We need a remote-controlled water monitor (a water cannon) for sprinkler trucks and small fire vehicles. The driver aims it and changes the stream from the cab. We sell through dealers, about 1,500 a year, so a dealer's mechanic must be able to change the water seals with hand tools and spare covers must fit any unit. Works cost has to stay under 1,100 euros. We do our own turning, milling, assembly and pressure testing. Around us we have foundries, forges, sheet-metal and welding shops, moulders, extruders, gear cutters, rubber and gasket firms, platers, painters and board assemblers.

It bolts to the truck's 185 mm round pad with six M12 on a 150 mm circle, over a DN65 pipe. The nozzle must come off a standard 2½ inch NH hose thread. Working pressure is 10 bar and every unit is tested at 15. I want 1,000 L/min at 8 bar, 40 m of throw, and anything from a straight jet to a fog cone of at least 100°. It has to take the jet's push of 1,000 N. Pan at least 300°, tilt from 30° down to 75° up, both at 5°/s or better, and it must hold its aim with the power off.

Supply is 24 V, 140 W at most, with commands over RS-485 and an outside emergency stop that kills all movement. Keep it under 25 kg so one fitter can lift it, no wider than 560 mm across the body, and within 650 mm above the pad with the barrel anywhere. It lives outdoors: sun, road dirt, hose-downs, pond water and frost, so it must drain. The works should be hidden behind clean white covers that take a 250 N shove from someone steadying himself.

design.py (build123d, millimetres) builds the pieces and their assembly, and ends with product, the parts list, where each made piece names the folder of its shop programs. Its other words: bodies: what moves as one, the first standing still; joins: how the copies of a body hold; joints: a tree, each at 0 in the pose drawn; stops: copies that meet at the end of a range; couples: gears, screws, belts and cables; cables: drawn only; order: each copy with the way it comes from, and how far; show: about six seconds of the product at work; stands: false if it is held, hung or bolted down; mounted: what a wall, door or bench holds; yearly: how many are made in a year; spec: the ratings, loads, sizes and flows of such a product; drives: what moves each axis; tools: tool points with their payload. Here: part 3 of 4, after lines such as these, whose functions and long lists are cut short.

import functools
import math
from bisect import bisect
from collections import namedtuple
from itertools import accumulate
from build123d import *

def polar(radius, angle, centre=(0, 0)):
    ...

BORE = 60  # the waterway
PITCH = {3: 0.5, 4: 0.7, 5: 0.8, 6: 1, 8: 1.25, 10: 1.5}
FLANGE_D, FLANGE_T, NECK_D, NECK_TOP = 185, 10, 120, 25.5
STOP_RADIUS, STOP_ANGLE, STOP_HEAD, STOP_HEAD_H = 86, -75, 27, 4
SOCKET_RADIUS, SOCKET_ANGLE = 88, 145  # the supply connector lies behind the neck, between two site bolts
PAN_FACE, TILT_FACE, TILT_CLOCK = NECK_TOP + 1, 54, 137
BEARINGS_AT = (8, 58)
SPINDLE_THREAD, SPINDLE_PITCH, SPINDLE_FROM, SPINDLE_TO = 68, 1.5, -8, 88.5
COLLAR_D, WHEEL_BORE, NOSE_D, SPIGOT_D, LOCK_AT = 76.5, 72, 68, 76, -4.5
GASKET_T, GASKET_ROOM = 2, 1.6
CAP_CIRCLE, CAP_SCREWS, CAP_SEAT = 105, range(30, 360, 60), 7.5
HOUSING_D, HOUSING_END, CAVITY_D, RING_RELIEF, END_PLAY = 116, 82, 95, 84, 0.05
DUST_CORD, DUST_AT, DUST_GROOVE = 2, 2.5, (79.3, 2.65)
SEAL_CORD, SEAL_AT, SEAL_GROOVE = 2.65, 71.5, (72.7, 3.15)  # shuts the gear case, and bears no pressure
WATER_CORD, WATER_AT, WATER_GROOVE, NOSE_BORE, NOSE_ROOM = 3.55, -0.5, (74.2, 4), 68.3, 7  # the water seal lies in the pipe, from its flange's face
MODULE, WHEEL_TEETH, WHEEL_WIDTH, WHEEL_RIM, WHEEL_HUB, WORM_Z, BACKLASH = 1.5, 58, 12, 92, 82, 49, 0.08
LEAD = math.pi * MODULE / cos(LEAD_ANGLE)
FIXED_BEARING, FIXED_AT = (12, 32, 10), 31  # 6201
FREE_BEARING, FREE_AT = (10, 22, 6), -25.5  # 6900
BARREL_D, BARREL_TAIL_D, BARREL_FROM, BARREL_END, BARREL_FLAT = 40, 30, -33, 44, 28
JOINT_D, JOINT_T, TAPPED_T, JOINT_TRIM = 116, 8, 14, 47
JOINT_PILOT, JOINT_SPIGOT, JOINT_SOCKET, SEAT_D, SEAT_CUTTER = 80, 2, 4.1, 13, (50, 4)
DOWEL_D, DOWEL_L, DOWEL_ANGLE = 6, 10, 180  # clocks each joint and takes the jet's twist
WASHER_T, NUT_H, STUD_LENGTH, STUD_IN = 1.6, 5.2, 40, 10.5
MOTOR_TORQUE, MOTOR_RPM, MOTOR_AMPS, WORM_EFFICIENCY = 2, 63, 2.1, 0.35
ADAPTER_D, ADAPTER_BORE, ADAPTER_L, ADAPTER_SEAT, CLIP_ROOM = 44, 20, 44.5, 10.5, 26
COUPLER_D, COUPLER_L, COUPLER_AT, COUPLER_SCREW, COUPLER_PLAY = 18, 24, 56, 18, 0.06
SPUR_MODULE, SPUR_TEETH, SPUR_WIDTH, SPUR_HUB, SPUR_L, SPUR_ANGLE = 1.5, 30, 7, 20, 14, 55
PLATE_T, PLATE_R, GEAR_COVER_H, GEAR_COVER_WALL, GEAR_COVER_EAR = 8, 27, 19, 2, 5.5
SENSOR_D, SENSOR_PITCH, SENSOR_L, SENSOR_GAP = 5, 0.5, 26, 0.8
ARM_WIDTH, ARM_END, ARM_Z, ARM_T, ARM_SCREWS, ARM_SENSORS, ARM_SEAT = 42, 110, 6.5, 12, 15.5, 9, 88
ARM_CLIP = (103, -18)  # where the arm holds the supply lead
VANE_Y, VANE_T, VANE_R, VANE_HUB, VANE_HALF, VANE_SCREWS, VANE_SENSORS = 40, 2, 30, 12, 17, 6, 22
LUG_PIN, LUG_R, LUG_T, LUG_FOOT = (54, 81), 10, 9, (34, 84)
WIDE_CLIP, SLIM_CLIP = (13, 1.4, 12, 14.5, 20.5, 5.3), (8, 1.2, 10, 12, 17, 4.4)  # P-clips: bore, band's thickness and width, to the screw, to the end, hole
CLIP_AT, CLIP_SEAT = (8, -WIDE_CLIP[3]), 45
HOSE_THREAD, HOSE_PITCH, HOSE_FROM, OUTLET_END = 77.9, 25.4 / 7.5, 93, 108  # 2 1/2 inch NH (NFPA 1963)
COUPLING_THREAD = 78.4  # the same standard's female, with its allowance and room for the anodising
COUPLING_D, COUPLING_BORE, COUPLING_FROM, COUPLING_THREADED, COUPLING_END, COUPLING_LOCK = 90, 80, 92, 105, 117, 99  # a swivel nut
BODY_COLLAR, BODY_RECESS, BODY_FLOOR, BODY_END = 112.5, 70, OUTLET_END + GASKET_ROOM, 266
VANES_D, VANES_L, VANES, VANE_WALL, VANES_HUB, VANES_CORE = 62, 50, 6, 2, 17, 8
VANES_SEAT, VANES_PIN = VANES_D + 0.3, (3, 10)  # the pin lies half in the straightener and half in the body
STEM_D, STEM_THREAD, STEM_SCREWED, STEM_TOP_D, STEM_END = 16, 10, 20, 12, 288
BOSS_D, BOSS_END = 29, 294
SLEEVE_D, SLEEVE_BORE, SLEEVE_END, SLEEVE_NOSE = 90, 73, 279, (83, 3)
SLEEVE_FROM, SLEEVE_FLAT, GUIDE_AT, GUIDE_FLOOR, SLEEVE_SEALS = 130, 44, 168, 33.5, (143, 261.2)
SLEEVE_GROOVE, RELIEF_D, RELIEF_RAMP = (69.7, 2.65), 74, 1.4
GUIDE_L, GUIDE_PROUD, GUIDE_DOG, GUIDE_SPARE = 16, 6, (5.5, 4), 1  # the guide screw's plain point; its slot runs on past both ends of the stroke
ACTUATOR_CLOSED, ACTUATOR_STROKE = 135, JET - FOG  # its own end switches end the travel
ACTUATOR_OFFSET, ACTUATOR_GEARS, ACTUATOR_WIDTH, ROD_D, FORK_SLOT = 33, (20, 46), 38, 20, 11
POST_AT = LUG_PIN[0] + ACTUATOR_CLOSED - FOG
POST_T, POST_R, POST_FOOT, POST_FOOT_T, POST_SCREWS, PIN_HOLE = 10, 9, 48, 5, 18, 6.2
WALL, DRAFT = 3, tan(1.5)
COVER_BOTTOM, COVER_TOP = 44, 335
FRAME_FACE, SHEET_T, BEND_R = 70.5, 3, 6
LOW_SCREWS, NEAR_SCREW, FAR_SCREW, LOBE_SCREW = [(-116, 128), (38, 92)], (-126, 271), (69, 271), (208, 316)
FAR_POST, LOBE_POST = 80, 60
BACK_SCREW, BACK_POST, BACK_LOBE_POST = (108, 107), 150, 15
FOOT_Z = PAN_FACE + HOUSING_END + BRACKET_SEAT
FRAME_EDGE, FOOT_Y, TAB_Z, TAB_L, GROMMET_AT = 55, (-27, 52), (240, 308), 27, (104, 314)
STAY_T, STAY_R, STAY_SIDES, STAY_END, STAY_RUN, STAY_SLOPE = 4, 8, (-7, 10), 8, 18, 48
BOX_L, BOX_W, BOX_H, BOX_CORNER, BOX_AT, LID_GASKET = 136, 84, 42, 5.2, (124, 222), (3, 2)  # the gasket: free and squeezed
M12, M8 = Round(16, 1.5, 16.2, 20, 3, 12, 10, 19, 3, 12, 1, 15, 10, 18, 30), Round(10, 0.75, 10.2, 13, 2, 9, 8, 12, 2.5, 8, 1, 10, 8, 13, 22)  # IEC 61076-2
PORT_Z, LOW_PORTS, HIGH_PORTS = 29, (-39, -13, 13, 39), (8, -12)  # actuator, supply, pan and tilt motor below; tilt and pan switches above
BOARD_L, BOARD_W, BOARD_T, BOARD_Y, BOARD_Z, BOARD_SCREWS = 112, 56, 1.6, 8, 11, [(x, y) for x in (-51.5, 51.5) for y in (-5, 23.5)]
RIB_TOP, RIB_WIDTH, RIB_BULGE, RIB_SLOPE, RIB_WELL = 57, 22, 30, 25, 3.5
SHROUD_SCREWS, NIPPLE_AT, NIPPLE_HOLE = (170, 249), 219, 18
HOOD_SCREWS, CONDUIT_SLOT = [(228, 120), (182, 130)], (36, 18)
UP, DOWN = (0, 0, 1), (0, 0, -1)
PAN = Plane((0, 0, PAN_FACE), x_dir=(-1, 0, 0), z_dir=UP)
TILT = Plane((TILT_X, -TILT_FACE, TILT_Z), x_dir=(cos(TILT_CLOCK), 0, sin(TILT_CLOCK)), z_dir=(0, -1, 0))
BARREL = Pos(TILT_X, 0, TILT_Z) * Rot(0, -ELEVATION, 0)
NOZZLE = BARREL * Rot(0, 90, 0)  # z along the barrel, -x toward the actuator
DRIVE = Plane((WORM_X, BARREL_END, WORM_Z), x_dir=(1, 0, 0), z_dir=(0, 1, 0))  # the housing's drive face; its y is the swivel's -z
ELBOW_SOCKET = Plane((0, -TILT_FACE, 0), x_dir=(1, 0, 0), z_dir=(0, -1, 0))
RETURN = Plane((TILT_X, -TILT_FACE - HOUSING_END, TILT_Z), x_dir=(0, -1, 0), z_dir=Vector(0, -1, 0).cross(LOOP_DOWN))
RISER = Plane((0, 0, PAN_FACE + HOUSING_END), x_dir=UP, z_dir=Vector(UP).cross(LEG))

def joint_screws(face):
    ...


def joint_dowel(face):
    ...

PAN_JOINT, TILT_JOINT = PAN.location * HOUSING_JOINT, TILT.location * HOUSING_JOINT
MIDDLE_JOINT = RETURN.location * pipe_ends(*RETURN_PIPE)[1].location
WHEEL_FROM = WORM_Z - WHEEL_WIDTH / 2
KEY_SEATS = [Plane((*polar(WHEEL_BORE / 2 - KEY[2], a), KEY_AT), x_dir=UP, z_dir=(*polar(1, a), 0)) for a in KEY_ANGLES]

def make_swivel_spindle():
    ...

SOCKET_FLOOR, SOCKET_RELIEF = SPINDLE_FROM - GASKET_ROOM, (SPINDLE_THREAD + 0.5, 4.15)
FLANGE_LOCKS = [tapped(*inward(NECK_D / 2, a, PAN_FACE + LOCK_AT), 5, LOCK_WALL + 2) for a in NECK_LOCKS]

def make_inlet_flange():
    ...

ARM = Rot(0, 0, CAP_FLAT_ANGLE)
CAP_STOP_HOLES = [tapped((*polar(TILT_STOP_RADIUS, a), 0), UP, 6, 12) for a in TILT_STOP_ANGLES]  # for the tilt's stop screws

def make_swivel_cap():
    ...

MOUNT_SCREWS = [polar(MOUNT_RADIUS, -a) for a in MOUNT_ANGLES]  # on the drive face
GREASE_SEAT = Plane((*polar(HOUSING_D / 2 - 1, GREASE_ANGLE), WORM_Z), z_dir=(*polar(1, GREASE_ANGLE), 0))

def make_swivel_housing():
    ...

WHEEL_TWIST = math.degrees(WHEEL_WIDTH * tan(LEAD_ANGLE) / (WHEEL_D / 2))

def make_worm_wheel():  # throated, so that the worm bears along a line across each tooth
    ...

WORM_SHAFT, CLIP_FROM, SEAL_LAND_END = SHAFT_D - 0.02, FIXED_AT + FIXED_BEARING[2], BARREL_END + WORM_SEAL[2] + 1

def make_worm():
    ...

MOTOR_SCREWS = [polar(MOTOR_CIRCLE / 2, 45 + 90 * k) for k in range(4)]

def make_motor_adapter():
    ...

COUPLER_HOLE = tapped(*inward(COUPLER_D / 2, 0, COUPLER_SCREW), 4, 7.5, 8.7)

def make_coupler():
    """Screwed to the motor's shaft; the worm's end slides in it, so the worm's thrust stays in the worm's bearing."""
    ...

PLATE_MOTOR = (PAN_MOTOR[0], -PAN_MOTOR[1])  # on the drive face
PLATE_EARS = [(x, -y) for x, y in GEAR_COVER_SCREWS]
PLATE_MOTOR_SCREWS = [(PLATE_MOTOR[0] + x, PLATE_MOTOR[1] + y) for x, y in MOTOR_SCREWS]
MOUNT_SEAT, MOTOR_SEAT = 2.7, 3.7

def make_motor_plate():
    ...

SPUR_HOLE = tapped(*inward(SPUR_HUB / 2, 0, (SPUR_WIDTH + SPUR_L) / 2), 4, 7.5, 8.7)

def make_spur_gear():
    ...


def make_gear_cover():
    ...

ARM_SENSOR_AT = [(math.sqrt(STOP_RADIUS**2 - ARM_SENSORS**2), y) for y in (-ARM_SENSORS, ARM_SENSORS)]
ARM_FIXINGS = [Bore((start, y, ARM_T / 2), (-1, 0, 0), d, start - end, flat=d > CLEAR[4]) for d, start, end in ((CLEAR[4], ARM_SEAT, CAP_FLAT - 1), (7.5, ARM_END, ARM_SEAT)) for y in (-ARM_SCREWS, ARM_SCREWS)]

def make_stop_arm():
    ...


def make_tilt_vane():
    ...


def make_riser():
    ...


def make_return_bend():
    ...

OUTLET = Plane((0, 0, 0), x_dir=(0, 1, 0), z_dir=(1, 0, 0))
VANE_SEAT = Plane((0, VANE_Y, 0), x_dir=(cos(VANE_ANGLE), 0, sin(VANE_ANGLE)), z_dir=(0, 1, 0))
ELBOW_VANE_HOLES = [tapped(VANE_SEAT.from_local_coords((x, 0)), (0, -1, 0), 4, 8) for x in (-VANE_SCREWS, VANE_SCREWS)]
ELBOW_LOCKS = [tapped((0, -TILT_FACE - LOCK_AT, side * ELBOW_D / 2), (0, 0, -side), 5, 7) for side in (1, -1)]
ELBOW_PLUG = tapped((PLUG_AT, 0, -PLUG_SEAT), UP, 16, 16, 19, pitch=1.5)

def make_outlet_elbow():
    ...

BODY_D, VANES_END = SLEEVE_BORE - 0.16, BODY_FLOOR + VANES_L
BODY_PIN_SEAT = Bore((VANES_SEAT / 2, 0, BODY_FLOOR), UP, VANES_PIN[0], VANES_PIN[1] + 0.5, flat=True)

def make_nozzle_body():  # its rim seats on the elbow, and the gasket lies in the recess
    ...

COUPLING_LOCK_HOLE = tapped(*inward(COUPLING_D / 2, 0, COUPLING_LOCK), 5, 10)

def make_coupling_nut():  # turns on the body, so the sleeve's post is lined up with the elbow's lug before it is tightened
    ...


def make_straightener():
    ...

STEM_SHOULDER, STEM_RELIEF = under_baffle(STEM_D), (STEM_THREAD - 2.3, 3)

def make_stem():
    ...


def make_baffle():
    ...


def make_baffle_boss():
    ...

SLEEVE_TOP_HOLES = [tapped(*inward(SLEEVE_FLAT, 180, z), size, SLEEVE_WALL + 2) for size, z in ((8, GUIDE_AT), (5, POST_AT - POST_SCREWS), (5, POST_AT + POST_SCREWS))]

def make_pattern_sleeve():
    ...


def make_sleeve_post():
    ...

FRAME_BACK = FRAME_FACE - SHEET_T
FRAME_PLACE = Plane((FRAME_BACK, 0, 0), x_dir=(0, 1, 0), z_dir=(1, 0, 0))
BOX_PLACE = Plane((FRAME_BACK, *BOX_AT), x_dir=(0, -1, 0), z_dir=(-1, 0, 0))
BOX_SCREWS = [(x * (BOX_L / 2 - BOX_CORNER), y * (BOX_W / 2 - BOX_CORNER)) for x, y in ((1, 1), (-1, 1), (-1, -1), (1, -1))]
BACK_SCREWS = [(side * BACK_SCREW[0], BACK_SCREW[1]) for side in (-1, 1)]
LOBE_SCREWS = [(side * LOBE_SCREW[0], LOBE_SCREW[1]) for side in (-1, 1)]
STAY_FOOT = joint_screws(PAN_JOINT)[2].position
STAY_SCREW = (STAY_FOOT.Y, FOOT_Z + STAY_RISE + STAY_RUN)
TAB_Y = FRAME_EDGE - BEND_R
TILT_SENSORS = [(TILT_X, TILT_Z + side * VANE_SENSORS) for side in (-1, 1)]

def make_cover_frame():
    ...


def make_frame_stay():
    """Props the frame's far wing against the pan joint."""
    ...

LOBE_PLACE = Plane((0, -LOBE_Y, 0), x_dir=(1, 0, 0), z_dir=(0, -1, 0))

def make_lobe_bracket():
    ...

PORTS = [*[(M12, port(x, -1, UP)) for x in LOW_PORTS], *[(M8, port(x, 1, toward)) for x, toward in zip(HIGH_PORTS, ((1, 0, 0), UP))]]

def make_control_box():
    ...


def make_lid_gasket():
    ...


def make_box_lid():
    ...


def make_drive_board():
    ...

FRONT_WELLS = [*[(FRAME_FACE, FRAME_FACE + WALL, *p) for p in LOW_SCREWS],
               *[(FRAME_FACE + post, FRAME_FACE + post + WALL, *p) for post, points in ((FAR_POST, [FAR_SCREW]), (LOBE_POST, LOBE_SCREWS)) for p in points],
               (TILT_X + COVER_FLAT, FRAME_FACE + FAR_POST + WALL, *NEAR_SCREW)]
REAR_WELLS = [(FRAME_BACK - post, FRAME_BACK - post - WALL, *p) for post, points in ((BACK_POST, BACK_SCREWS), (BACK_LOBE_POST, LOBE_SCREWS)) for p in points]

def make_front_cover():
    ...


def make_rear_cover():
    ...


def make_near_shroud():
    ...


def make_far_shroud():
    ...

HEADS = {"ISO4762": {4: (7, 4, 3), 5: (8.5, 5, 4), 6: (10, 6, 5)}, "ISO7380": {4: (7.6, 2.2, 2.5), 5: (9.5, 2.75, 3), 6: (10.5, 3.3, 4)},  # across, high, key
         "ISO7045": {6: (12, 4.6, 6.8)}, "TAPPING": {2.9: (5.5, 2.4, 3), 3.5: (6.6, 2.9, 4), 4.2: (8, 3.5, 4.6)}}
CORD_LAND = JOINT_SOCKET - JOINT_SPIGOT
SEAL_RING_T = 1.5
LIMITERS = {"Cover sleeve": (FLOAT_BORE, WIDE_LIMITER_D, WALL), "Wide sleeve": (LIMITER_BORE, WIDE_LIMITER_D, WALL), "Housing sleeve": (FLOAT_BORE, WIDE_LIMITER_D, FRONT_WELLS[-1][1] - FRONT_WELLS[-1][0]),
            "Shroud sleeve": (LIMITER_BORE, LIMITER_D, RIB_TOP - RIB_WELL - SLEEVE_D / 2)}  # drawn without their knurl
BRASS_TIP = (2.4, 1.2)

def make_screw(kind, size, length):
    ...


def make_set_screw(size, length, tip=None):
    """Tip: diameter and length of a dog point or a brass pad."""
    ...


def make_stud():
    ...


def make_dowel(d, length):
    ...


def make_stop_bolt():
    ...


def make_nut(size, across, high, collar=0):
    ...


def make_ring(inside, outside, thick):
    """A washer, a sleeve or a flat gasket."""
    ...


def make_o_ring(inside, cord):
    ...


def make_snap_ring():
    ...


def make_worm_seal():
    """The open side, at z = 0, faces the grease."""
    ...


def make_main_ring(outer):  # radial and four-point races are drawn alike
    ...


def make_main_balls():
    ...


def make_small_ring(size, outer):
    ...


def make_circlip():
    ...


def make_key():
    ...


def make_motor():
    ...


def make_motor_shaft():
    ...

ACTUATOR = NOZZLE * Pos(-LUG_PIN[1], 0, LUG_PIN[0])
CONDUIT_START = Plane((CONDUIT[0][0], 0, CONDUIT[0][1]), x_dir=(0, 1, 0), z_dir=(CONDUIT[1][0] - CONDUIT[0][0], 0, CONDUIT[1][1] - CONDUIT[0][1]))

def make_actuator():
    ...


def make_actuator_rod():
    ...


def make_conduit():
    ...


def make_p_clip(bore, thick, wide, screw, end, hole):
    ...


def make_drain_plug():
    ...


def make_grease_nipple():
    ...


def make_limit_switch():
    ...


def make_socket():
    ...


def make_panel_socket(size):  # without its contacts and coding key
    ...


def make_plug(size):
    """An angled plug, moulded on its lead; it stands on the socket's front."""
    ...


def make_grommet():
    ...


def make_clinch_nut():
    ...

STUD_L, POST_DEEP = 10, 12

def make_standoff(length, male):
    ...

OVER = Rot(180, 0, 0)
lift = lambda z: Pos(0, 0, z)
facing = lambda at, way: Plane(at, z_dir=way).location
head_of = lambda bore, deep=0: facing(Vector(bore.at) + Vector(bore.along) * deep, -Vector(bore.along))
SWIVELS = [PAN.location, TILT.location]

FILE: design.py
DRIVES = PAN_DRIVE, TILT_DRIVE = [swivel * DRIVE.location for swivel in SWIVELS]
WORMS = [drive * lift(-BARREL_END) for drive in DRIVES]
SPINDLES = [swivel * Rot(0, 0, 180 / WHEEL_TEETH - WHEEL_TWIST / 2) for swivel in SWIVELS]
THRUST_BEARINGS, MAIN_BEARINGS = ([swivel * lift(z) for swivel in SWIVELS] for z in BEARINGS_AT)
SHAFTS = [PAN_DRIVE * Pos(*PLATE_MOTOR) * Rot(0, 0, 180 - 2 * SPUR_ANGLE + 180 / SPUR_TEETH), TILT_DRIVE * lift(ADAPTER_L) * OVER]
MOTORS = [PAN_DRIVE * Pos(*PLATE_MOTOR) * Rot(0, 0, -90), SHAFTS[1] * Rot(0, 0, -90)]
GEARS = [place * lift(PLATE_T + 1) for place in (PAN_DRIVE, SHAFTS[0])]
COUPLER = WORMS[1] * lift(COUPLER_AT)
HUB_SCREWS = [*[gear * head_of(SPUR_HOLE, 1) for gear in GEARS], COUPLER * head_of(COUPLER_HOLE)]
STOP_ARM = PAN.location * ARM * lift(ARM_Z)
STOP_BOLT = Pos(*polar(STOP_RADIUS, STOP_ANGLE))
JOINTS = [PAN_JOINT, MIDDLE_JOINT, TILT_JOINT]
JOINT_WASHERS = [place * lift(JOINT_T) for joint in JOINTS for place in joint_screws(joint)]
STUDS = {0: SHEET_T, 1: SHEET_T, 2: STAY_T, 9: SHEET_T, 10: SHEET_T}  # these washers have a stud and a nut, and on the nut lies the frame's foot, the stay or the lobe bracket
SWITCH_PROUD = PAN_FACE + ARM_Z - STOP_HEAD - STOP_HEAD_H - SENSOR_GAP  # under the stop arm
SWITCHES = [*[STOP_ARM * Pos(*p, -SWITCH_PROUD) for p in ARM_SENSOR_AT], *[facing((x, VANE_Y + VANE_T + SENSOR_GAP, z), (0, 1, 0)) for x, z in TILT_SENSORS]]
SWITCH_NUTS = [place * lift(z) for place, z in zip(SWITCHES, [SWITCH_PROUD + ARM_T] * 2 + [TAB_Y - VANE_Y - VANE_T - SENSOR_GAP] * 2)]
PINS = [BARREL * facing((x, -ROD_D / 2, LUG_PIN[1]), (0, -1, 0)) for x in (LUG_PIN[0], POST_AT)]
POST = BARREL * Plane((POST_AT, POST_T / 2, SLEEVE_FLAT), x_dir=(1, 0, 0), z_dir=(0, -1, 0)).location
CLIP = BARREL * Pos(CLIP_AT[0], 0, CLIP_SEAT) * Rot(0, 0, -90)
PLUG = BARREL * head_of(ELBOW_PLUG)
BOX = BOX_PLACE.location
LID = BOX * lift(BOX_H + LID_GASKET[1])
BOARD = BOX * Pos(0, BOARD_Y, BOARD_Z)
SOCKETS = [BOX * place.location for _, place in PORTS]
PLUGS = [place * lift(size.front) for (size, _), place in zip(PORTS, SOCKETS)]
SOCKET_CLIP = Rot(0, 0, SOCKET_ANGLE + 180) * Pos(-SOCKET_RADIUS, 0, FLANGE_T)
BASE_SOCKET = SOCKET_CLIP * facing((0, 0, WIDE_CLIP[0] / 2 + WIDE_CLIP[1]), (0, -1, 0))
LEAD_CLIP = STOP_ARM * Pos(*ARM_CLIP, ARM_T) * Rot(0, 0, 90)
forward = lambda point, x=FRAME_FACE: facing((x, *point), (1, 0, 0))
backward = lambda point, x=FRAME_BACK: facing((x, *point), (-1, 0, 0))
sideways = lambda side, x, y, z=0: BARREL * facing((x, side * y, z), (0, side, 0))

if __name__ == "__main__":
    cap_screw, button_screw, pan_screw, tapping_screw = (functools.partial(make_screw, kind) for kind in HEADS)
    spindle, cap, housing, wheel, worm, gear = make_swivel_spindle(), make_swivel_cap(), make_swivel_housing(), make_worm_wheel(), make_worm(), make_spur_gear()
    outer_ring, inner_ring, balls, motor, motor_shaft = make_main_ring(True), make_main_ring(False), make_main_balls(), make_motor(), make_motor_shaft()
    fixed_outer, fixed_inner, free_outer, free_inner = (make_small_ring(size, outer) for size in (FIXED_BEARING, FREE_BEARING) for outer in (True, False))
    key, circlip, nipple, switch, clinch_nut = make_key(), make_circlip(), make_grease_nipple(), make_limit_switch(), make_clinch_nut()
    worm_seal, stud, dowel, wide_clip = make_worm_seal(), make_stud(), make_dowel(DOWEL_D, DOWEL_L), make_p_clip(*WIDE_CLIP)
    (socket, small_socket), (plug, small_plug) = map(make_panel_socket, (M12, M8)), map(make_plug, (M12, M8))
    socket_nut, small_socket_nut = (make_nut(size.thread, size.nut, size.nut_h) for size in (M12, M8))
    water_seal, grease_seal, dust_seal, sleeve_seal = make_o_ring(NOSE_D, WATER_CORD), make_o_ring(NOSE_D, SEAL_CORD), make_o_ring(SPIGOT_D, DUST_CORD), make_o_ring(69, DUST_CORD)
    spindle_gasket, washer, nut, lock_nut, switch_nut = make_ring(BORE, 67, GASKET_T), make_ring(6.4, 12, WASHER_T), make_nut(6, 10, NUT_H), make_nut(6, 10, NUT_H, 1.8), make_nut(5, 8, 2.5)
    m4x10, m4x20, m4x40, m5x12, m5x55, m6x10, m6x20, m6x30 = (cap_screw(*size) for size in ((4, 10), (4, 20), (4, 40), (5, 12), (5, 55), (6, 10), (6, 20), (6, 30)))
    button_m4, button_m5, button_m6, cover_screw, shroud_screw = button_screw(4, 8), button_screw(5, 10), button_screw(6, 12), pan_screw(6, 10), pan_screw(6, 16)
    board_screw, box_screw, lid_screw, hood_screw = (tapping_screw(*size) for size in ((2.9, 9.5), (3.5, 13), (3.5, 16), (4.2, 16)))
    hub_screw, flange_lock, elbow_lock = make_set_screw(4, 6), make_set_screw(5, 25, BRASS_TIP), make_set_screw(5, 5, BRASS_TIP)
    lobe_post, short_post, back_post = make_standoff(LOBE_POST, True), make_standoff(BACK_LOBE_POST, False), make_standoff(BACK_POST, False)
    limiter, wide_limiter, shroud_limiter = (make_ring(*LIMITERS[name]) for name in ("Cover sleeve", "Wide sleeve", "Shroud sleeve"))
    assembly = Compound(children=[
        Pos() * make_inlet_flange(),  # Inlet flange-1
        *[head_of(hole, 1) * flange_lock for hole in FLANGE_LOCKS],  # Flange lock
        STOP_BOLT * lift(STOP_HEAD) * make_stop_bolt(),  # Stop bolt-1
        *[place * nut for place in (STOP_BOLT * lift(FLANGE_T), backward(FAR_SCREW))],  # Nut
        *[place * spindle for place in SPINDLES],  # Swivel spindle
        *[place * seat.location * key for place in SPINDLES for seat in KEY_SEATS],  # Key
        *[place * lift(WHEEL_FROM) * wheel for place in SPINDLES],  # Worm wheel
        *[place * lift(SOCKET_FLOOR - (GASKET_T - GASKET_ROOM) / 2) * spindle_gasket for place in SWIVELS],  # Spindle gasket
        *[place * outer_ring for place in MAIN_BEARINGS],  # Main bearing outer ring
        *[place * balls for place in MAIN_BEARINGS],  # Main bearing balls
        *[place * inner_ring for place in MAIN_BEARINGS],  # Main bearing inner ring
        *[place * outer_ring for place in THRUST_BEARINGS],  # Thrust bearing outer ring
        *[place * balls for place in THRUST_BEARINGS],  # Thrust bearing balls
        *[place * inner_ring for place in THRUST_BEARINGS],  # Thrust bearing inner ring
        *[place * housing for place in SWIVELS],  # Swivel housing
        *[place * cap for place in SWIVELS],  # Swivel cap
        *[place * Pos(*polar(CAP_CIRCLE / 2, a), CAP_SEAT) * OVER * m4x20 for place in SWIVELS for a in CAP_SCREWS],  # Cap screw
        *[TILT.location * head_of(hole) * m6x10 for hole in CAP_STOP_HOLES],  # Tilt stop screw
        *[place * lift(HOUSING_END + WATER_AT + WATER_GROOVE[1] / 2) * water_seal for place in SWIVELS],  # Water seal
        *[place * lift(SEAL_AT + SEAL_GROOVE[1] / 2) * grease_seal for place in SWIVELS],  # Grease seal
        *[place * lift(DUST_AT + DUST_GROOVE[1] / 2) * dust_seal for place in SWIVELS],  # Dust seal
        *[place * GREASE_SEAT.location * nipple for place in SWIVELS],  # Swivel grease nipple
        *[place * worm for place in WORMS],  # Worm
        *[place * lift(FIXED_AT) * fixed_outer for place in WORMS],  # Fixed bearing outer ring
        *[place * lift(FIXED_AT) * fixed_inner for place in WORMS],  # Fixed bearing inner ring
        *[place * lift(FREE_AT) * free_outer for place in WORMS],  # Free bearing outer ring
        *[place * lift(FREE_AT) * free_inner for place in WORMS],  # Free bearing inner ring
        *[place * lift(CLIP_FROM) * circlip for place in WORMS],  # Circlip
        *[place * worm_seal for place in DRIVES],  # Worm seal
        *[place * motor for place in MOTORS],  # Gear motor
        *[place * motor_shaft for place in SHAFTS],  # Gear motor shaft
        PAN_DRIVE * make_motor_plate(),  # Motor plate-1
        *[PAN_DRIVE * Pos(*p, MOTOR_SEAT) * m4x10 for p in PLATE_MOTOR_SCREWS],  # Pan motor screw
        *[PAN_DRIVE * Pos(*p, MOUNT_SEAT) * m5x12 for p in MOUNT_SCREWS],  # Plate screw

        *[place * gear for place in GEARS],  # Spur gear
        PAN_DRIVE * lift(PLATE_T) * make_gear_cover(),  # Gear cover-1
        *[PAN_DRIVE * Pos(*p, PLATE_T + WALL) * m4x10 for p in PLATE_EARS],  # Gear cover screw
        TILT_DRIVE * make_motor_adapter(),  # Motor adapter-1
        *[TILT_DRIVE * Pos(*p, ADAPTER_SEAT) * OVER * m4x40 for p in MOTOR_SCREWS],  # Tilt motor screw
        *[TILT_DRIVE * Pos(*p, ADAPTER_L) * m5x55 for p in MOUNT_SCREWS],  # Adapter screw
        COUPLER * make_coupler(),  # Coupler-1
        *[place * hub_screw for place in HUB_SCREWS],  # Hub screw
        STOP_ARM * make_stop_arm(),  # Stop arm-1
        *[STOP_ARM * head_of(hole, hole.depth) * m4x40 for hole in ARM_FIXINGS[2:]],  # Arm screw
        STOP_ARM * Pos(STOP_RADIUS, 0) * OVER * m5x12,  # Stop screw-1
        *[place * switch for place in SWITCHES],  # Limit switch
        *[place * switch_nut for place in SWITCH_NUTS],  # Switch nut
        RISER.location * make_riser(),  # Riser-1
        RETURN.location * make_return_bend(),  # Return bend-1
        MIDDLE_JOINT * lift(CORD_LAND / 2 - JOINT_SOCKET) * make_o_ring(74, SEAL_CORD),  # Joint seal-1
        *[joint_dowel(joint) * lift(-DOWEL_L / 2) * dowel for joint in JOINTS],  # Joint dowel
        *[place * washer for place in JOINT_WASHERS],  # Washer
        *[place * lift(WASHER_T) * m6x20 for k, place in enumerate(JOINT_WASHERS) if k not in STUDS],  # Joint screw
        *[JOINT_WASHERS[k] * lift(STUD_LENGTH - STUD_IN - JOINT_T) * stud for k in STUDS],  # Joint stud
        *[JOINT_WASHERS[k] * lift(WASHER_T) * nut for k in STUDS],  # Joint nut
        *[JOINT_WASHERS[k] * lift(WASHER_T + NUT_H + thick) * lock_nut for k, thick in STUDS.items()],  # Bracket nut
        BARREL * make_outlet_elbow(),  # Outlet elbow-1
        *[BARREL * head_of(hole) * elbow_lock for hole in ELBOW_LOCKS],  # Elbow lock
        PLUG * make_ring(16.2, 19.9, SEAL_RING_T),  # Sealing ring-1
        PLUG * lift(SEAL_RING_T) * make_drain_plug(),  # Drain plug-1
        BARREL * VANE_SEAT.location * make_tilt_vane(),  # Tilt vane-1
        *[BARREL * head_of(hole, -VANE_T) * button_m4 for hole in ELBOW_VANE_HOLES],  # Vane screw
        NOZZLE * lift((OUTLET_END + BODY_FLOOR - GASKET_T) / 2) * make_ring(BORE, BODY_RECESS - 0.5, GASKET_T),  # Hose gasket-1
        NOZZLE * make_nozzle_body(),  # Nozzle body-1
        NOZZLE * make_coupling_nut(),  # Coupling nut-1
        NOZZLE * lift(BODY_COLLAR) * make_snap_ring(),  # Snap ring-1
        NOZZLE * head_of(COUPLING_LOCK_HOLE, (COUPLING_D - HOSE_THREAD) / 2 - 6) * make_set_screw(5, 6, BRASS_TIP),  # Nozzle lock-1
        NOZZLE * Pos(BODY_PIN_SEAT.at) * lift(0.5) * make_dowel(*VANES_PIN),  # Straightener pin-1
        NOZZLE * lift(BODY_FLOOR) * make_straightener(),  # Straightener-1
        NOZZLE * make_stem(),  # Stem-1
        NOZZLE * make_baffle(),  # Baffle-1
        NOZZLE * make_baffle_boss(),  # Baffle boss-1
        NOZZLE * lift(BOSS_END) * make_ring(6.4, 18, WASHER_T),  # Boss washer-1
        NOZZLE * lift(BOSS_END + WASHER_T) * cap_screw(6, 16),  # Boss screw-1
        *[NOZZLE * lift(z + SLEEVE_GROOVE[1] / 2) * sleeve_seal for z in SLEEVE_SEALS],  # Sleeve seal
        NOZZLE * make_pattern_sleeve(),  # Pattern sleeve-1
        NOZZLE * head_of(SLEEVE_TOP_HOLES[0], -GUIDE_PROUD) * make_set_screw(8, GUIDE_L, GUIDE_DOG),  # Guide screw-1
        NOZZLE * head_of(SLEEVE_TOP_HOLES[0]) * make_nut(8, 13, 4),  # Guide nut-1
        *[sideways(side, NIPPLE_AT, SLEEVE_D / 2) * nipple for side in (-1, 1)],  # Sleeve grease nipple
        POST * make_sleeve_post(),  # Sleeve post-1
        *[NOZZLE * head_of(hole, -POST_FOOT_T) * m5x12 for hole in SLEEVE_TOP_HOLES[1:]],  # Post screw
        ACTUATOR * make_actuator(),  # Actuator-1
        ACTUATOR * lift(POST_AT - LUG_PIN[0]) * make_actuator_rod(),  # Actuator rod-1
        *[place * m6x30 for place in PINS],  # Actuator pin
        *[place * lift(-ROD_D) * OVER * lock_nut for place in PINS],  # Pin nut
        BARREL * make_conduit(),  # Conduit-1
        CLIP * wide_clip,  # Conduit clip-1
        *[place * Pos(WIDE_CLIP[3], 0, 2 * WIDE_CLIP[1]) * button_m5 for place in (CLIP, SOCKET_CLIP)],  # Clip screw
        BARREL * make_near_shroud(),  # Near shroud-1
        BARREL * make_far_shroud(),  # Far shroud-1
        *[sideways(side, x, SLEEVE_D / 2) * shroud_limiter for side in (-1, 1) for x in SHROUD_SCREWS],  # Shroud sleeve
        *[sideways(side, x, RIB_TOP - RIB_WELL) * shroud_screw for side in (-1, 1) for x in SHROUD_SCREWS],  # Shroud screw
        *[sideways(1, x, WALL, z) * hood_screw for x, z in HOOD_SCREWS],  # Hood screw
        FRAME_PLACE.location * make_cover_frame(),  # Cover frame-1
        Pos(STAY_FOOT.X, STAY_FOOT.Y, FOOT_Z) * make_frame_stay(),  # Frame stay-1
        forward(STAY_SCREW) * button_screw(6, 16),  # Stay screw-1
        backward(STAY_SCREW, FRAME_BACK - STAY_T) * lock_nut,  # Stay nut-1
        LOBE_PLACE.location * make_lobe_bracket(),  # Lobe bracket-1
        *[backward(p) * clinch_nut for p in LOW_SCREWS],  # Clinch nut
        forward(GROMMET_AT) * make_grommet(),  # Grommet-1
        forward(FAR_SCREW) * make_standoff(FAR_POST, True),  # Slot standoff-1
        *[forward(p) * lobe_post for p in LOBE_SCREWS],  # Lobe standoff
        *[backward(p) * short_post for p in LOBE_SCREWS],  # Short standoff
        *[backward(p) * back_post for p in BACK_SCREWS],  # Back standoff
        *[forward(p) * button_m6 for p in BACK_SCREWS],  # Standoff screw
        BOX * make_control_box(),  # Control box-1
        *[BOX * Pos(*p, -SHEET_T) * OVER * box_screw for p in BOX_SCREWS],  # Box screw
        SOCKETS[0] * socket,  # Actuator socket-1
        SOCKETS[1] * socket,  # Supply socket-1
        *[place * socket for place in SOCKETS[2:4]],  # Motor socket
        *[place * small_socket for place in SOCKETS[4:]],  # Switch socket
        *[place * lift(WALL) * socket_nut for place in SOCKETS[:4]],  # Socket nut
        *[place * lift(WALL) * small_socket_nut for place in SOCKETS[4:]],  # Small socket nut
        PLUGS[0] * plug,  # Actuator plug-1
        PLUGS[1] * plug,  # Supply plug-1
        *[place * plug for place in PLUGS[2:4]],  # Motor plug
        *[place * small_plug for place in PLUGS[4:]],  # Switch plug
        BOARD * make_drive_board(),  # Drive board-1
        *[BOARD * Pos(*p, BOARD_T) * board_screw for p in BOARD_SCREWS],  # Board screw
        BOX * lift(BOX_H - (LID_GASKET[0] - LID_GASKET[1]) / 2) * make_lid_gasket(),  # Lid gasket-1
        LID * make_box_lid(),  # Box lid-1
        *[LID * Pos(*p, WALL) * lid_screw for p in BOX_SCREWS],  # Lid screw
        Pos() * make_front_cover(),  # Front cover-1
        Pos() * make_rear_cover(),  # Rear cover-1
        *[forward(p) * wide_limiter for p in LOW_SCREWS],  # Wide sleeve
        *[facing((seat, y, z), (floor - seat, 0, 0)) * limiter for seat, floor, y, z in FRONT_WELLS[2:-1] + REAR_WELLS],  # Cover sleeve
        forward(NEAR_SCREW, FRONT_WELLS[-1][0]) * make_ring(*LIMITERS["Housing sleeve"]),  # Housing sleeve-1
        *[facing((floor, y, z), (floor - seat, 0, 0)) * cover_screw for seat, floor, y, z in FRONT_WELLS[:-1] + REAR_WELLS],  # Cover screw
        forward(NEAR_SCREW, FRONT_WELLS[-1][1]) * pan_screw(6, 14),  # Housing cover screw-1
        BASE_SOCKET * make_socket(),  # Socket-1
        SOCKET_CLIP * wide_clip,  # Socket clip-1
        LEAD_CLIP * make_p_clip(*SLIM_CLIP),  # Lead clip-1
        LEAD_CLIP * Pos(SLIM_CLIP[3], 0, 2 * SLIM_CLIP[1]) * m4x10,  # Lead clip screw-1
    ])


# ======== The product

def copies(name, *numbers):
    return [f"{name}-{n}" for n in numbers or (1,)]


def each(count, *names):
    return [f"{name}-{n}" for name in names for n in range(1, count + 1)]


def xyz(place, *local):
    return [round(v, 3) for v in (place * Pos(*local or (0, 0, 0))).position]


def way(place, *local):
    return [round(v, 6) for v in (place * Pos(*local or UP)).position - place.position]


def thread(male, d, pitch, start, end):
    return {"male": male, "d": d, "pitch": pitch, "from": [round(v, 3) for v in start], "to": [round(v, 3) for v in end]}


def along_z(male, d, pitch, start, end, place=Pos()):
    return thread(male, d, pitch, xyz(place, 0, 0, start), xyz(place, 0, 0, end))


def made(folder, material, finish, *threads):
    return {"folder": folder, "material": material, "finish": finish, **({"threads": list(threads)} if threads else {})}


def bought(name, material, finish, grams, *threads, **more):
    return {"bought": name, "material": material, "finish": finish, "grams": grams, **({"threads": list(threads)} if threads else {}), **more}


def stainless(name):
    return {"bought": name, "material": "stainless steel 304", "finish": "stainless steel"}


def rubber(name):
    return {"bought": name, "material": "rubber NBR", "finish": "black rubber"}


def standoff(length, male):
    deep = min(POST_DEEP, length / 2)
    name = f"male-female hexagon standoff M6 x {length} + {STUD_L}" if male else f"hexagon standoff M6 x {length}, female-female"
    return bought(name + ", 10 across flats, aluminium", "aluminium 6061-T6", "aluminium", round(0.23 * length), along_z(False, 6, 1, length, length - deep), along_z(True, 6, 1, -1.5, -STUD_L) if male else along_z(False, 6, 1, 0, deep))


WHITE, ALLOY, STAINLESS, SHEET = "#f1f1ee plastic", "aluminium 6061-T6", "stainless steel 304", "structural steel S355"
CASTING = "aluminium A356"
MAIN_BEARING_NAME = "thin section bearing 61814, 70 x 90 x 10, radial, 13 kN"
THRUST_BEARING_NAME = "thin section bearing 70 x 90 x 10, four-point, 11 kN radial, 27 kN axial"
MOTOR_NAME = f"sealed planetary gear motor 42 mm, 24 V, {MOTOR_RPM} rpm, {MOTOR_TORQUE} N m, {MOTOR_AMPS} A, encoder, shaft seal, moulded lead, IP67"
ACTUATOR_NAME = f"electric linear actuator 24 V, 500 N, 5 mm/s, 0.8 A, stroke {ACTUATOR_STROKE}, self-locking, with end switches and potentiometer, IP66"
CONNECTORS = {"Actuator": (M12, "M12 A, 5 pins, 4 A"), "Supply": (M12, "M12 Y, 4 pins of 6 A and 4 of 0.5 A"), "Motor": (M12, "M12 A, 8 pins, 2 A"), "Switch": (M8, "M8 A, 4 pins, 3 A")}
LOCKS = {"Flange lock": 25, "Elbow lock": 5, "Nozzle lock": 6}  # their brass tips spare the threads that they press on
NIPPLE_THREAD = along_z(True, 6, 1, -5.5, 0)
SOCKET_THREAD = (False, SPINDLE_THREAD, SPINDLE_PITCH, BEARINGS_AT[0], SOCKET_FLOOR + SOCKET_RELIEF[1])

PIECES = {
    "Inlet flange": made("inlet_flange", STAINLESS, "stainless steel", along_z(*SOCKET_THREAD, PAN.location)),
    "Swivel spindle": made("swivel_spindle", STAINLESS, "stainless steel", along_z(True, SPINDLE_THREAD, SPINDLE_PITCH, SPINDLE_FROM, BEARINGS_AT[0] - 2.5)),
    "Swivel cap": made("swivel_cap", ALLOY, "anodised aluminium"),
    "Swivel housing": made("swivel_housing", CASTING, "black paint"),
    "Worm wheel": made("worm_wheel", "phosphor bronze", "bronze"),
    "Worm": made("worm", "case-hardening steel 16MnCr5", "ground steel"),
    "Motor plate": made("motor_plate", ALLOY, "aluminium"),
    "Spur gear": made("spur_gear", "stainless steel 303", "stainless steel"),
    "Gear cover": made("gear_cover", "ABS", "black plastic"),
    "Motor adapter": made("motor_adapter", "aluminium 6063-T6", "aluminium"),
    "Coupler": made("coupler", "stainless steel 303", "stainless steel"),
    "Stop arm": made("stop_arm", ALLOY, "aluminium"),
    "Tilt vane": made("tilt_vane", "mild steel S235", "black paint"),
    "Riser": made("riser", CASTING, "black paint"),
    "Return bend": made("return_bend", CASTING, "black paint"),
    "Outlet elbow": made("outlet_elbow", CASTING, "#c9c8c2 paint", along_z(*SOCKET_THREAD, ELBOW_SOCKET.location), along_z(True, HOSE_THREAD, HOSE_PITCH, OUTLET_END, HOSE_FROM, OUTLET.location)),
    "Nozzle body": made("nozzle_body", ALLOY, "anodised aluminium"),
    "Straightener": made("straightener", "aluminium 6063-T6", "anodised aluminium", along_z(False, STEM_THREAD, PITCH[STEM_THREAD], VANES_L, VANES_L - STEM_SCREWED - 3)),
    "Stem": made("stem", "stainless steel 303", "stainless steel", along_z(True, STEM_THREAD, PITCH[STEM_THREAD], VANES_END - STEM_SCREWED, VANES_END - STEM_RELIEF[1])),
    "Baffle": made("baffle", "stainless steel 303", "stainless steel"),
    "Baffle boss": made("baffle_boss", "stainless steel 303", "stainless steel"),
    "Pattern sleeve": made("pattern_sleeve", ALLOY, "anodised aluminium"),
    "Sleeve post": made("sleeve_post", ALLOY, "aluminium"),
    "Cover frame": made("cover_frame", SHEET, "black paint"),
    "Frame stay": made("frame_stay", SHEET, "black paint"),
    "Lobe bracket": made("lobe_bracket", SHEET, "black paint"),
    "Control box": made("control_box", "ABS V0", "black plastic"),
    "Lid gasket": made("lid_gasket", "foam", "black rubber"),  # closed-cell EPDM sponge
    "Box lid": made("box_lid", "ABS V0", "black plastic"),
    "Drive board": made("drive_board", "FR4", "green"),
    "Front cover": made("front_cover", "ASA", WHITE),
    "Rear cover": made("rear_cover", "ASA", WHITE),
    "Near shroud": made("near_shroud", "ASA", WHITE),
    "Far shroud": made("far_shroud", "ASA", WHITE),
    "Coupling nut": made("coupling_nut", ALLOY, "anodised aluminium", along_z(False, COUPLING_THREAD, HOSE_PITCH, COUPLING_FROM, COUPLING_THREADED)),
    **{f"{name} bearing {part}": bought(bearing, *made_of) for name, bearing in (("Main", MAIN_BEARING_NAME), ("Thrust", THRUST_BEARING_NAME)) for part, *made_of in (
        ("outer ring", "bearing steel", "ground steel", 62), ("inner ring", "bearing steel", "ground steel", 55), ("balls", "steel balls in a brass cage", "brass", 17))},
    **{f"{name} bearing {ring} ring": {"bought": f"BEARING {size}"} for name, size in (("Fixed", 6201), ("Free", 6900)) for ring in ("outer", "inner")},
    "Circlip": bought("shaft circlip DIN 471 12 x 1, groove 11.5 x 1.1", "spring steel", "blackened spring steel", 0.5, flexible=True),
    "Key": bought("parallel key DIN6885 A 5 x 5 x 14, steel C45", "steel C45", "bright steel", 2.5),
    "Gear motor": bought(MOTOR_NAME, "steel and zinc", "steel", 700, *[thread(False, 4, 0.7, (*p, 0), (*p, -8)) for p in MOTOR_SCREWS]),
    "Gear motor shaft": bought(MOTOR_NAME, "steel C45", "steel", 12),
    "Actuator": bought(ACTUATOR_NAME, "aluminium and zinc", "dark grey paint", 480),
    "Actuator rod": bought(ACTUATOR_NAME, "stainless steel", "chrome", 90),
    "Limit switch": bought("inductive proximity switch M5x0.5, 1.5 mm, PNP, normally closed, 10 to 30 V, 10 mA, IP67", "stainless steel", "nickel", 5, along_z(True, SENSOR_D, SENSOR_PITCH, 0, SENSOR_L - 3)),
    "Socket": bought(f"moulded cable connector {CONNECTORS['Supply'][1]}, straight, IP67, on a torsion-proof PUR lead", "PUR and brass", "black plastic", 22),
    **{f"{name} socket": bought(f"circular connector {kind}, panel, rear mount, with a flat and wires, IP67", "brass, nickel plated", "nickel", 20 if size is M12 else 7,
                                along_z(True, size.thread, size.pitch, 0, size.front), along_z(False, size.mate, size.mate_pitch, size.front, 1)) for name, (size, kind) in CONNECTORS.items()},
    **{f"{name} plug": bought(f"moulded cable plug {kind}, angled, IP67", "PUR and brass", "black plastic", 18 if size is M12 else 7, along_z(True, size.mate, size.mate_pitch, 0, 2 - size.front))
       for name, (size, kind) in CONNECTORS.items()},
    **{name: bought(f"panel nut M{size.thread} x {size.pitch}, {size.nut} across flats", "brass, nickel plated", "nickel", grams, along_z(False, size.thread, size.pitch, 0, size.nut_h))
       for name, size, grams in (("Socket nut", M12, 2.8), ("Small socket nut", M8, 1))},
    "Grommet": bought("rubber grommet for a 12 mm hole, 12 x 8, 3 mm panel", "rubber", "black rubber", 1, flexible=True),
    "Conduit": bought("slit corrugated conduit 13.5 x 10, PA6", "PA6", "black plastic", 7, flexible=True),
    "Conduit clip": bought("nylon P-clip 13 mm, 12 wide, M5, black", "PA6", "black plastic", 1.3, flexible=True),
    "Socket clip": bought("nylon P-clip 13 mm, 12 wide, M5, black, UV-proof", "PA6", "black plastic", 1.3, flexible=True),
    "Lead clip": bought("nylon P-clip 8 mm, 10 wide, M4, black, UV-proof", "PA6", "black plastic", 0.75, flexible=True),
    "Snap ring": bought("flat snap ring SB 80 for a bore, 2 thick, groove 82.2 x 2.15, stainless", "stainless spring steel", "stainless steel", 10.5, flexible=True),
    "Worm seal": bought("rotary shaft seal 12 x 22 x 7, type AS, nbr", "rubber NBR", "black rubber", 4),
    **{name: bought(f"set screw with brass tip M5 x {long}, socket 2.5, stainless", STAINLESS, "stainless steel", round(0.12 * long, 1), along_z(True, 5, PITCH[5], 0, BRASS_TIP[1] - long)) for name, long in LOCKS.items()},
    "Guide screw": bought(f"set screw with dog point ISO 4028 M8 x {GUIDE_L}, stainless", STAINLESS, "stainless steel", 4.4, along_z(True, 8, PITCH[8], 0, GUIDE_DOG[1] - GUIDE_L)),
    "Water seal": rubber(f"ORING {NOSE_D}x{WATER_CORD}"), "Grease seal": rubber(f"ORING {NOSE_D}x{SEAL_CORD}"), "Dust seal": rubber(f"ORING {SPIGOT_D}x{DUST_CORD}"),
    "Joint seal": rubber(f"ORING 74x{SEAL_CORD}"), "Sleeve seal": rubber(f"ORING 69x{DUST_CORD}"),
    "Spindle gasket": bought("flat gasket 60 x 67 x 2, NBR", "rubber NBR", "black rubber", 2),
    "Hose gasket": bought("flat gasket 60 x 69.5 x 2, NBR", "rubber NBR", "black rubber", 2.5),
    "Drain plug": bought("screw plug DIN910 M16x1.5, stainless, hexagon head 17", STAINLESS, "stainless steel", 37, along_z(True, 16, 1.5, -2.25, -12)),
    "Sealing ring": bought("flat sealing ring DIN 7603 16 x 20 x 1.5, aluminium, for M16", "aluminium", "aluminium", 0.5),
    "Swivel grease nipple": bought("grease nipple M6, DIN 71412 A, straight, vented", "zinc steel", "zinc steel", 3.1, NIPPLE_THREAD),  # its vent relieves the shut gear case
    "Sleeve grease nipple": bought("grease nipple M6, DIN 71412 A, straight, brass", "brass", "brass", 3.3, NIPPLE_THREAD),
    "Slot standoff": standoff(FAR_POST, True), "Lobe standoff": standoff(LOBE_POST, True), "Short standoff": standoff(BACK_LOBE_POST, False), "Back standoff": standoff(BACK_POST, False),
    **{name: bought(f"knurled brass compression limiter for M6, {bore} x {d} x {long:g}", "brass", "brass", round((d**2 - bore**2) * long / 150, 1)) for name, (bore, d, long) in LIMITERS.items()},
    "Boss washer": bought("large washer ISO7093 M6, 18 x 1.6, stainless", STAINLESS, "stainless steel", 2.8),
    **{name: stainless(size) for size, names in {
        "ISO4762 M4x10": ["Pan motor screw", "Gear cover screw", "Lead clip screw"], "ISO4762 M4x20": ["Cap screw"], "ISO4762 M4x40": ["Tilt motor screw", "Arm screw"],
        "ISO4762 M5x12": ["Plate screw", "Stop screw", "Post screw"], "ISO4762 M5x55": ["Adapter screw"], "ISO4762 M6x10": ["Tilt stop screw"], "ISO4762 M6x16": ["Boss screw"],
        "ISO4762 M6x20": ["Joint screw"], "ISO4762 M6x30": ["Actuator pin"], f"ROD M6x{STUD_LENGTH}": ["Joint stud"],
        "ISO7380 M4x8": ["Vane screw"], "ISO7380 M5x10": ["Clip screw"], "ISO7380 M6x12": ["Standoff screw"], "ISO7380 M6x16": ["Stay screw"],
        "ISO7045 M6x10": ["Cover screw"], "ISO7045 M6x14": ["Housing cover screw"], "ISO7045 M6x16": ["Shroud screw"],
        "ISO4026 M4x6": ["Hub screw"], f"ISO2338 {DOWEL_D}x{DOWEL_L}": ["Joint dowel"], "ISO2338 3x10": ["Straightener pin"],
        "TAPPING 2.9x9.5": ["Board screw"], "TAPPING 3.5x13": ["Box screw"], "TAPPING 3.5x16": ["Lid screw"], "TAPPING 4.2x16": ["Hood screw"],
        "ISO4032 M6": ["Nut", "Joint nut"], "ISO7040 M6": ["Pin nut", "Stay nut", "Bracket nut"], "ISO4035 M5x0.5": ["Switch nut"], "ISO4035 M8": ["Guide nut"], "ISO7089 M6": ["Washer"]}.items() for name in names},
    "Stop bolt": {"bought": "ISO4017 M6x25", "material": "alloy steel 42CrMo4", "finish": "zinc steel"},  # class 10.9 with zinc flake, for it bears the pan drive's whole torque
    "Clinch nut": {"bought": "CLINCH M6"},
}

spindle_set = lambda n: [f"Swivel spindle-{n}", f"Worm wheel-{n}", f"Spindle gasket-{n}", *copies("Key", 2 * n - 1, 2 * n), f"Main bearing inner ring-{n}", f"Thrust bearing inner ring-{n}"]
worm_set = lambda n: [f"{name}-{n}" for name in ("Worm", "Fixed bearing inner ring", "Free bearing inner ring", "Circlip")]
BODIES = {
    "base": [*spindle_set(1), *each(1, "Inlet flange", "Stop bolt", "Nut", "Socket", "Socket clip"), *each(2, "Flange lock"), "Clip screw-2"],
    "turret": [*each(1, "Motor plate", "Gear cover", "Motor adapter", "Stop arm", "Stop screw", "Riser", "Return bend", "Joint seal", "Cover frame", "Frame stay", "Stay screw", "Stay nut", "Lobe bracket", "Grommet", "Slot standoff",
                     "Control box", "Drive board", "Lid gasket", "Box lid", "Front cover", "Rear cover", "Housing sleeve", "Housing cover screw", "Actuator socket", "Actuator plug", "Supply socket", "Supply plug", "Lead clip", "Lead clip screw"),
               *each(2, "Swivel housing", "Swivel cap", "Water seal", "Grease seal", "Dust seal", "Worm seal", "Swivel grease nipple", "Main bearing outer ring", "Main bearing balls", "Thrust bearing outer ring", "Thrust bearing balls",
                     "Fixed bearing outer ring", "Free bearing outer ring", "Gear motor", "Plate screw", "Gear cover screw", "Adapter screw", "Arm screw", "Tilt stop screw", "Clinch nut", "Lobe standoff", "Short standoff", "Back standoff",
                     "Standoff screw", "Wide sleeve", "Motor socket", "Motor plug", "Switch socket", "Switch plug", "Small socket nut"),
               *each(4, "Pan motor screw", "Tilt motor screw", "Limit switch", "Switch nut", "Box screw", "Board screw", "Lid screw", "Socket nut"),
               *each(3, "Joint dowel"), *each(5, "Joint stud", "Joint nut", "Bracket nut"), *each(7, "Joint screw", "Cover sleeve"), *each(9, "Cover screw"), *each(12, "Cap screw", "Washer"), "Nut-2"],
    "barrel": [*spindle_set(2), *each(2, "Elbow lock", "Vane screw", "Sleeve seal"),
               *each(1, "Outlet elbow", "Sealing ring", "Drain plug", "Tilt vane", "Hose gasket", "Nozzle body", "Coupling nut", "Snap ring", "Nozzle lock", "Straightener", "Straightener pin", "Stem",
                     "Baffle", "Baffle boss", "Boss washer", "Boss screw", "Actuator", "Actuator pin", "Pin nut", "Conduit", "Conduit clip", "Clip screw")],
    "sleeve": [*each(1, "Pattern sleeve", "Guide screw", "Guide nut", "Sleeve post", "Actuator rod", "Near shroud", "Far shroud"), *each(2, "Sleeve grease nipple", "Post screw", "Hood screw"), *each(4, "Shroud sleeve", "Shroud screw"),
               "Actuator pin-2", "Pin nut-2"],
    "pan worm": [*worm_set(1), "Spur gear-1", "Hub screw-1"],
    "pan motor": ["Gear motor shaft-1", "Spur gear-2", "Hub screw-2"],
    "tilt worm": [*worm_set(2), "Coupler-1", "Gear motor shaft-2", "Hub screw-3"],
}


def put(names, place=None, travel=0, local=UP, **more):
    """A step of the assembly; the copies come from a direction of the place."""
    return {"put": [names] if isinstance(names, str) else list(names), **({"from": way(place, *local), "travel": travel} if place is not None else {}), **more}


def group(name, *steps):
    return {"group": name, "steps": list(steps)}


WORLD, ALONG_X, ALONG_Y, AGAINST_X, AGAINST_Y = Pos(), (1, 0, 0), (0, 1, 0), (-1, 0, 0), (0, -1, 0)
main_bearing = lambda name, n: [f"{name} bearing {part}-{n}" for part in ("outer ring", "balls", "inner ring")]
small_bearing = lambda name, n: [f"{name} bearing {ring} ring-{n}" for ring in ("outer", "inner")]
gear_motor = lambda n: [f"Gear motor-{n}", f"Gear motor shaft-{n}"]


def swivel_steps(n):
    swivel, shaft = SPINDLES[n - 1], WORMS[n - 1]
    return [group(f"spindle {n}", put(f"Swivel spindle-{n}"), put(f"Key-{2 * n - 1}", swivel, 15, ALONG_X), put(f"Key-{2 * n}", swivel, 15, AGAINST_X), put(f"Worm wheel-{n}", swivel, 55),
                  put(main_bearing("Main", n), swivel, 40), put(main_bearing("Thrust", n), swivel, 35, DOWN)),
            group(f"cap {n}", put(f"Swivel cap-{n}"), put(f"Dust seal-{n}", swivel, 12, DOWN)),
            group(f"worm {n}", put(f"Worm-{n}"), put(small_bearing("Fixed", n), shaft, 45), put(f"Circlip-{n}", shaft, 30)),
            put(f"Swivel housing-{n}"), put(f"Grease seal-{n}", swivel, 18), put(small_bearing("Free", n), shaft, 80), put(f"@spindle {n}", swivel, 80, DOWN), put(f"@cap {n}", swivel, 40, DOWN),
            put(copies("Cap screw", *range(6 * n - 5, 6 * n + 1)), swivel, 40, DOWN), put(f"@worm {n}", shaft, 80, lead=round(LEAD, 4), at=xyz(shaft)), put(f"Swivel grease nipple-{n}", SWIVELS[n - 1] * GREASE_SEAT.location, 12),
            put(f"Joint dowel-{2 * n - 1}", swivel, 12)]


SLEEVED = [("Front cover", [*each(2, "Wide sleeve"), *each(3, "Cover sleeve"), "Housing sleeve-1"], ALONG_X), ("Rear cover", copies("Cover sleeve", 4, 5, 6, 7), AGAINST_X),
           ("Near shroud", copies("Shroud sleeve", 1, 2), AGAINST_Y), ("Far shroud", copies("Shroud sleeve", 3, 4), ALONG_Y)]
SOCKET_NAMES = ["Actuator socket-1", "Supply socket-1", *each(2, "Motor socket", "Switch socket")]
SOCKET_NUTS, PLUG_NAMES = [*each(4, "Socket nut"), *each(2, "Small socket nut")], [name.replace("socket", "plug") for name in SOCKET_NAMES]
SOCKET_STEPS = [step for socket, nut, place in zip(SOCKET_NAMES, SOCKET_NUTS, SOCKETS) for step in (put(socket, place, 14, DOWN), put(nut, place, 12))]
# Spindles, stem, studs and all screws in metal threads go in with medium threadlocker; motor plate, adapter and motors are bedded on flange sealant.
# The sockets' wires are plugged into the board before the lid is shut; every lead outside the box has a plug, and none is tied to a cover.
ORDER = [
    group("pan swivel", *swivel_steps(1),
          group("pan drive", put("Motor plate-1"), put("Worm seal-1", PAN_DRIVE, 15, DOWN), put(gear_motor(1), PAN_DRIVE, 30, DOWN), put(each(4, "Pan motor screw"), PAN_DRIVE, 25)),
          put("@pan drive", PAN_DRIVE, 160), put(each(2, "Plate screw"), PAN_DRIVE, 25), put("Spur gear-1", PAN_DRIVE, 20), put("Hub screw-1", HUB_SCREWS[0], 20), put("Spur gear-2", PAN_DRIVE, 20), put("Hub screw-2", HUB_SCREWS[1], 20),
          put("Gear cover-1", PAN_DRIVE, 25), put(each(2, "Gear cover screw"), PAN_DRIVE, 30),
          group("stop arm", put("Stop arm-1"), put("Stop screw-1", WORLD, 18, DOWN), put(copies("Limit switch", 1, 2), WORLD, 20), put(copies("Switch nut", 1, 2), WORLD, 20)),
          put("@stop arm", STOP_ARM, 20, ALONG_X), put(each(2, "Arm screw"), STOP_ARM, 50, ALONG_X)),
    group("stop", put("Stop bolt-1"), put("Nut-1", WORLD, 20, DOWN)),
    group("frame", put("Cover frame-1"), put(each(2, "Clinch nut"), WORLD, 10, AGAINST_X), put("Grommet-1", WORLD, 25),
          group("box", put("Control box-1"), *SOCKET_STEPS[:8], put("Drive board-1", BOX, 40), put(each(4, "Board screw"), BOX, 40), *SOCKET_STEPS[8:],
                put("Lid gasket-1", BOX, 10), put("Box lid-1", BOX, 12), put(each(4, "Lid screw"), BOX, 22)),
          put("@box", BOX, 15), put(each(4, "Box screw"), BOX, 20, DOWN), put(["Slot standoff-1", "Lobe standoff-2"], WORLD, 15, ALONG_X), put(["Nut-2", "Short standoff-2"], WORLD, 40, AGAINST_X),
          put(each(2, "Standoff screw"), WORLD, 18, ALONG_X), put(each(2, "Back standoff"), WORLD, 20, AGAINST_X)),
    group("lobe bracket", put("Lobe bracket-1"), put("Lobe standoff-1", WORLD, 15, ALONG_X), put("Short standoff-1", WORLD, 15, AGAINST_X)),

    group("elbow", put("Outlet elbow-1"), put("Sealing ring-1", PLUG, 10), put("Drain plug-1", PLUG, 18), put("Tilt vane-1", WORLD, 10, ALONG_Y), put(each(2, "Vane screw"), WORLD, 15, ALONG_Y), put("Spindle gasket-2", TILT.location, 25)),
    group("tilt drive", group("tilt motor", put(gear_motor(2)), put("Coupler-1", TILT_DRIVE, 20, DOWN), put("Hub screw-3", HUB_SCREWS[2], 15)),
          put("Motor adapter-1"), put("Worm seal-2", TILT_DRIVE, 15, DOWN), put("@tilt motor", TILT_DRIVE, 40), put(each(4, "Tilt motor screw"), TILT_DRIVE, 60, DOWN)),
    group("tilt swivel", *swivel_steps(2), put("@elbow", TILT.location, 25, DOWN), *[put(f"Elbow lock-{k + 1}", BARREL * head_of(hole), 10) for k, hole in enumerate(ELBOW_LOCKS)],
          put(each(2, "Tilt stop screw"), TILT.location, 15, DOWN)),  # last: the elbow's lug sweeps over their holes while it is screwed on
    group("nozzle", group("stem", put("Straightener-1"), put("Stem-1", NOZZLE, 25)),
          put("Nozzle body-1"), put("@stem", NOZZLE, 200, DOWN), put("Straightener pin-1", NOZZLE, 15, DOWN), put("Coupling nut-1", NOZZLE, 15, DOWN), put("Snap ring-1", NOZZLE, 165),
          put("Sleeve seal-1", NOZZLE, 135), put("Sleeve seal-2", NOZZLE, 15), put("Pattern sleeve-1", NOZZLE, 170),
          put(["Guide screw-1", "Sleeve post-1"], BARREL, 20), put(["Guide nut-1", *each(2, "Post screw")], BARREL, 55), put("Sleeve grease nipple-1", WORLD, 12, AGAINST_Y), put("Sleeve grease nipple-2", WORLD, 12, ALONG_Y),
          put("Baffle-1", NOZZLE, 45), put("Baffle boss-1", NOZZLE, 35), put("Boss washer-1", NOZZLE, 8), put("Boss screw-1", NOZZLE, 22), put("Hose gasket-1", NOZZLE, 25, DOWN)),
    *[group(cover.lower(), put(f"{cover}-1"), put(sleeves, WORLD, 45, side)) for cover, sleeves, side in SLEEVED],
    group("riser", put("Riser-1"), put("Water seal-1", WORLD, 10, DOWN), put("Joint dowel-2", MIDDLE_JOINT, 12)), group("return bend", put("Return bend-1"), put("Water seal-2", TILT_JOINT, 10, DOWN)),
    group("socket", put("Socket-1"), put("Socket clip-1", BASE_SOCKET, 30, DOWN)), put("Inlet flange-1"), put("@socket", WORLD, 30), put("Clip screw-2", WORLD, 30),
    put("Spindle gasket-1", WORLD, 25), put("@pan swivel", WORLD, 25), *[put(f"Flange lock-{k + 1}", head_of(hole), 35) for k, hole in enumerate(FLANGE_LOCKS)], put("@stop", WORLD, 15),
    put("@riser", WORLD, 30), put(each(3, "Joint stud"), WORLD, 45), put(each(4, "Washer"), WORLD, 25), put(["Joint screw-1", *each(3, "Joint nut")], WORLD, 25),
    put("Joint seal-1", MIDDLE_JOINT, 10), put("@return bend", MIDDLE_JOINT, 15), put(copies("Washer", 5, 6, 7, 8), MIDDLE_JOINT, 15), put(copies("Joint screw", 2, 3, 4, 5), MIDDLE_JOINT, 25),
    put("@tilt swivel", path=[[0, 10, 0], [0, 0, 200]]), put(copies("Joint stud", 4, 5), TILT_JOINT, 45), put(copies("Washer", 9, 10, 11, 12), TILT_JOINT, 25),
    put([*copies("Joint screw", 6, 7), *copies("Joint nut", 4, 5)], TILT_JOINT, 25), put("@tilt drive", path=[way(TILT_DRIVE, 0, 0, 28), [-120, 0, 120]]), put(each(2, "Adapter screw"), TILT_DRIVE, 60),
    put("@lobe bracket", path=[[0, -16, 0], [0, 0, 60]]), put(copies("Bracket nut", 4, 5), TILT_JOINT, 18),
    put("@frame", path=[[0, 0, 16], [200, 0, 0]]), put(copies("Bracket nut", 1, 2), WORLD, 18),
    put("Frame stay-1", path=[[0, 0, 16], [-120, 0, 60]]), put("Bracket nut-3", WORLD, 18), put("Stay screw-1", WORLD, 20, ALONG_X), put("Stay nut-1", WORLD, 12, AGAINST_X),
    put(copies("Limit switch", 3, 4), WORLD, 15, ALONG_Y), put(copies("Switch nut", 3, 4), WORLD, 22, ALONG_Y),
    put("@nozzle", NOZZLE, 25), put("Nozzle lock-1", NOZZLE * head_of(COUPLING_LOCK_HOLE), 10), put(["Actuator-1", "Actuator rod-1"], BARREL, 40), put(each(2, "Actuator pin"), WORLD, 35, AGAINST_Y), put(each(2, "Pin nut"), WORLD, 15, ALONG_Y),
    put("Conduit-1", BARREL * CONDUIT_START.location, 15), put("Conduit clip-1", BARREL, 15, AGAINST_X), put("Clip screw-1", BARREL, 15),
    *[put(plug, path=[way(place, 0, 0, 12), [-150, 60, 20]]) for plug, place in zip(PLUG_NAMES, PLUGS)], put("Lead clip-1", WORLD, 10), put("Lead clip screw-1", WORLD, 15),
    put("@front cover", WORLD, 200, ALONG_X), put([*each(5, "Cover screw"), "Housing cover screw-1"], WORLD, 35, ALONG_X),
    put("@rear cover", WORLD, 260, AGAINST_X, turn={"at": [-3, 0, COVER_BOTTOM - 2], "axis": [0, -1, 0], "angle": 9}), put(copies("Cover screw", 6, 7, 8, 9), WORLD, 45, AGAINST_X),
    put("@near shroud", WORLD, 70, AGAINST_Y), put("@far shroud", WORLD, 70, ALONG_Y), put(copies("Shroud screw", 1, 2), WORLD, 25, AGAINST_Y), put([*copies("Shroud screw", 3, 4), *each(2, "Hood screw")], WORLD, 50, ALONG_Y),
]


def cable(d, *points):
    """A lead through points: place and direction on the turret, or with the name of another body in front."""
    listed = lambda v: [round(c, 3) for c in Vector(v)]
    return {"d": d, "finish": "black rubber", "through": [[p[0] if len(p) == 3 else "turret", listed(p[-2]), listed(Vector(p[-1]).normalized())] for p in points]}


HEADERS = [*[(x, -22) for x in LOW_PORTS], *[(x, 11) for x in HIGH_PORTS]]  # the board's upright headers, one behind each socket
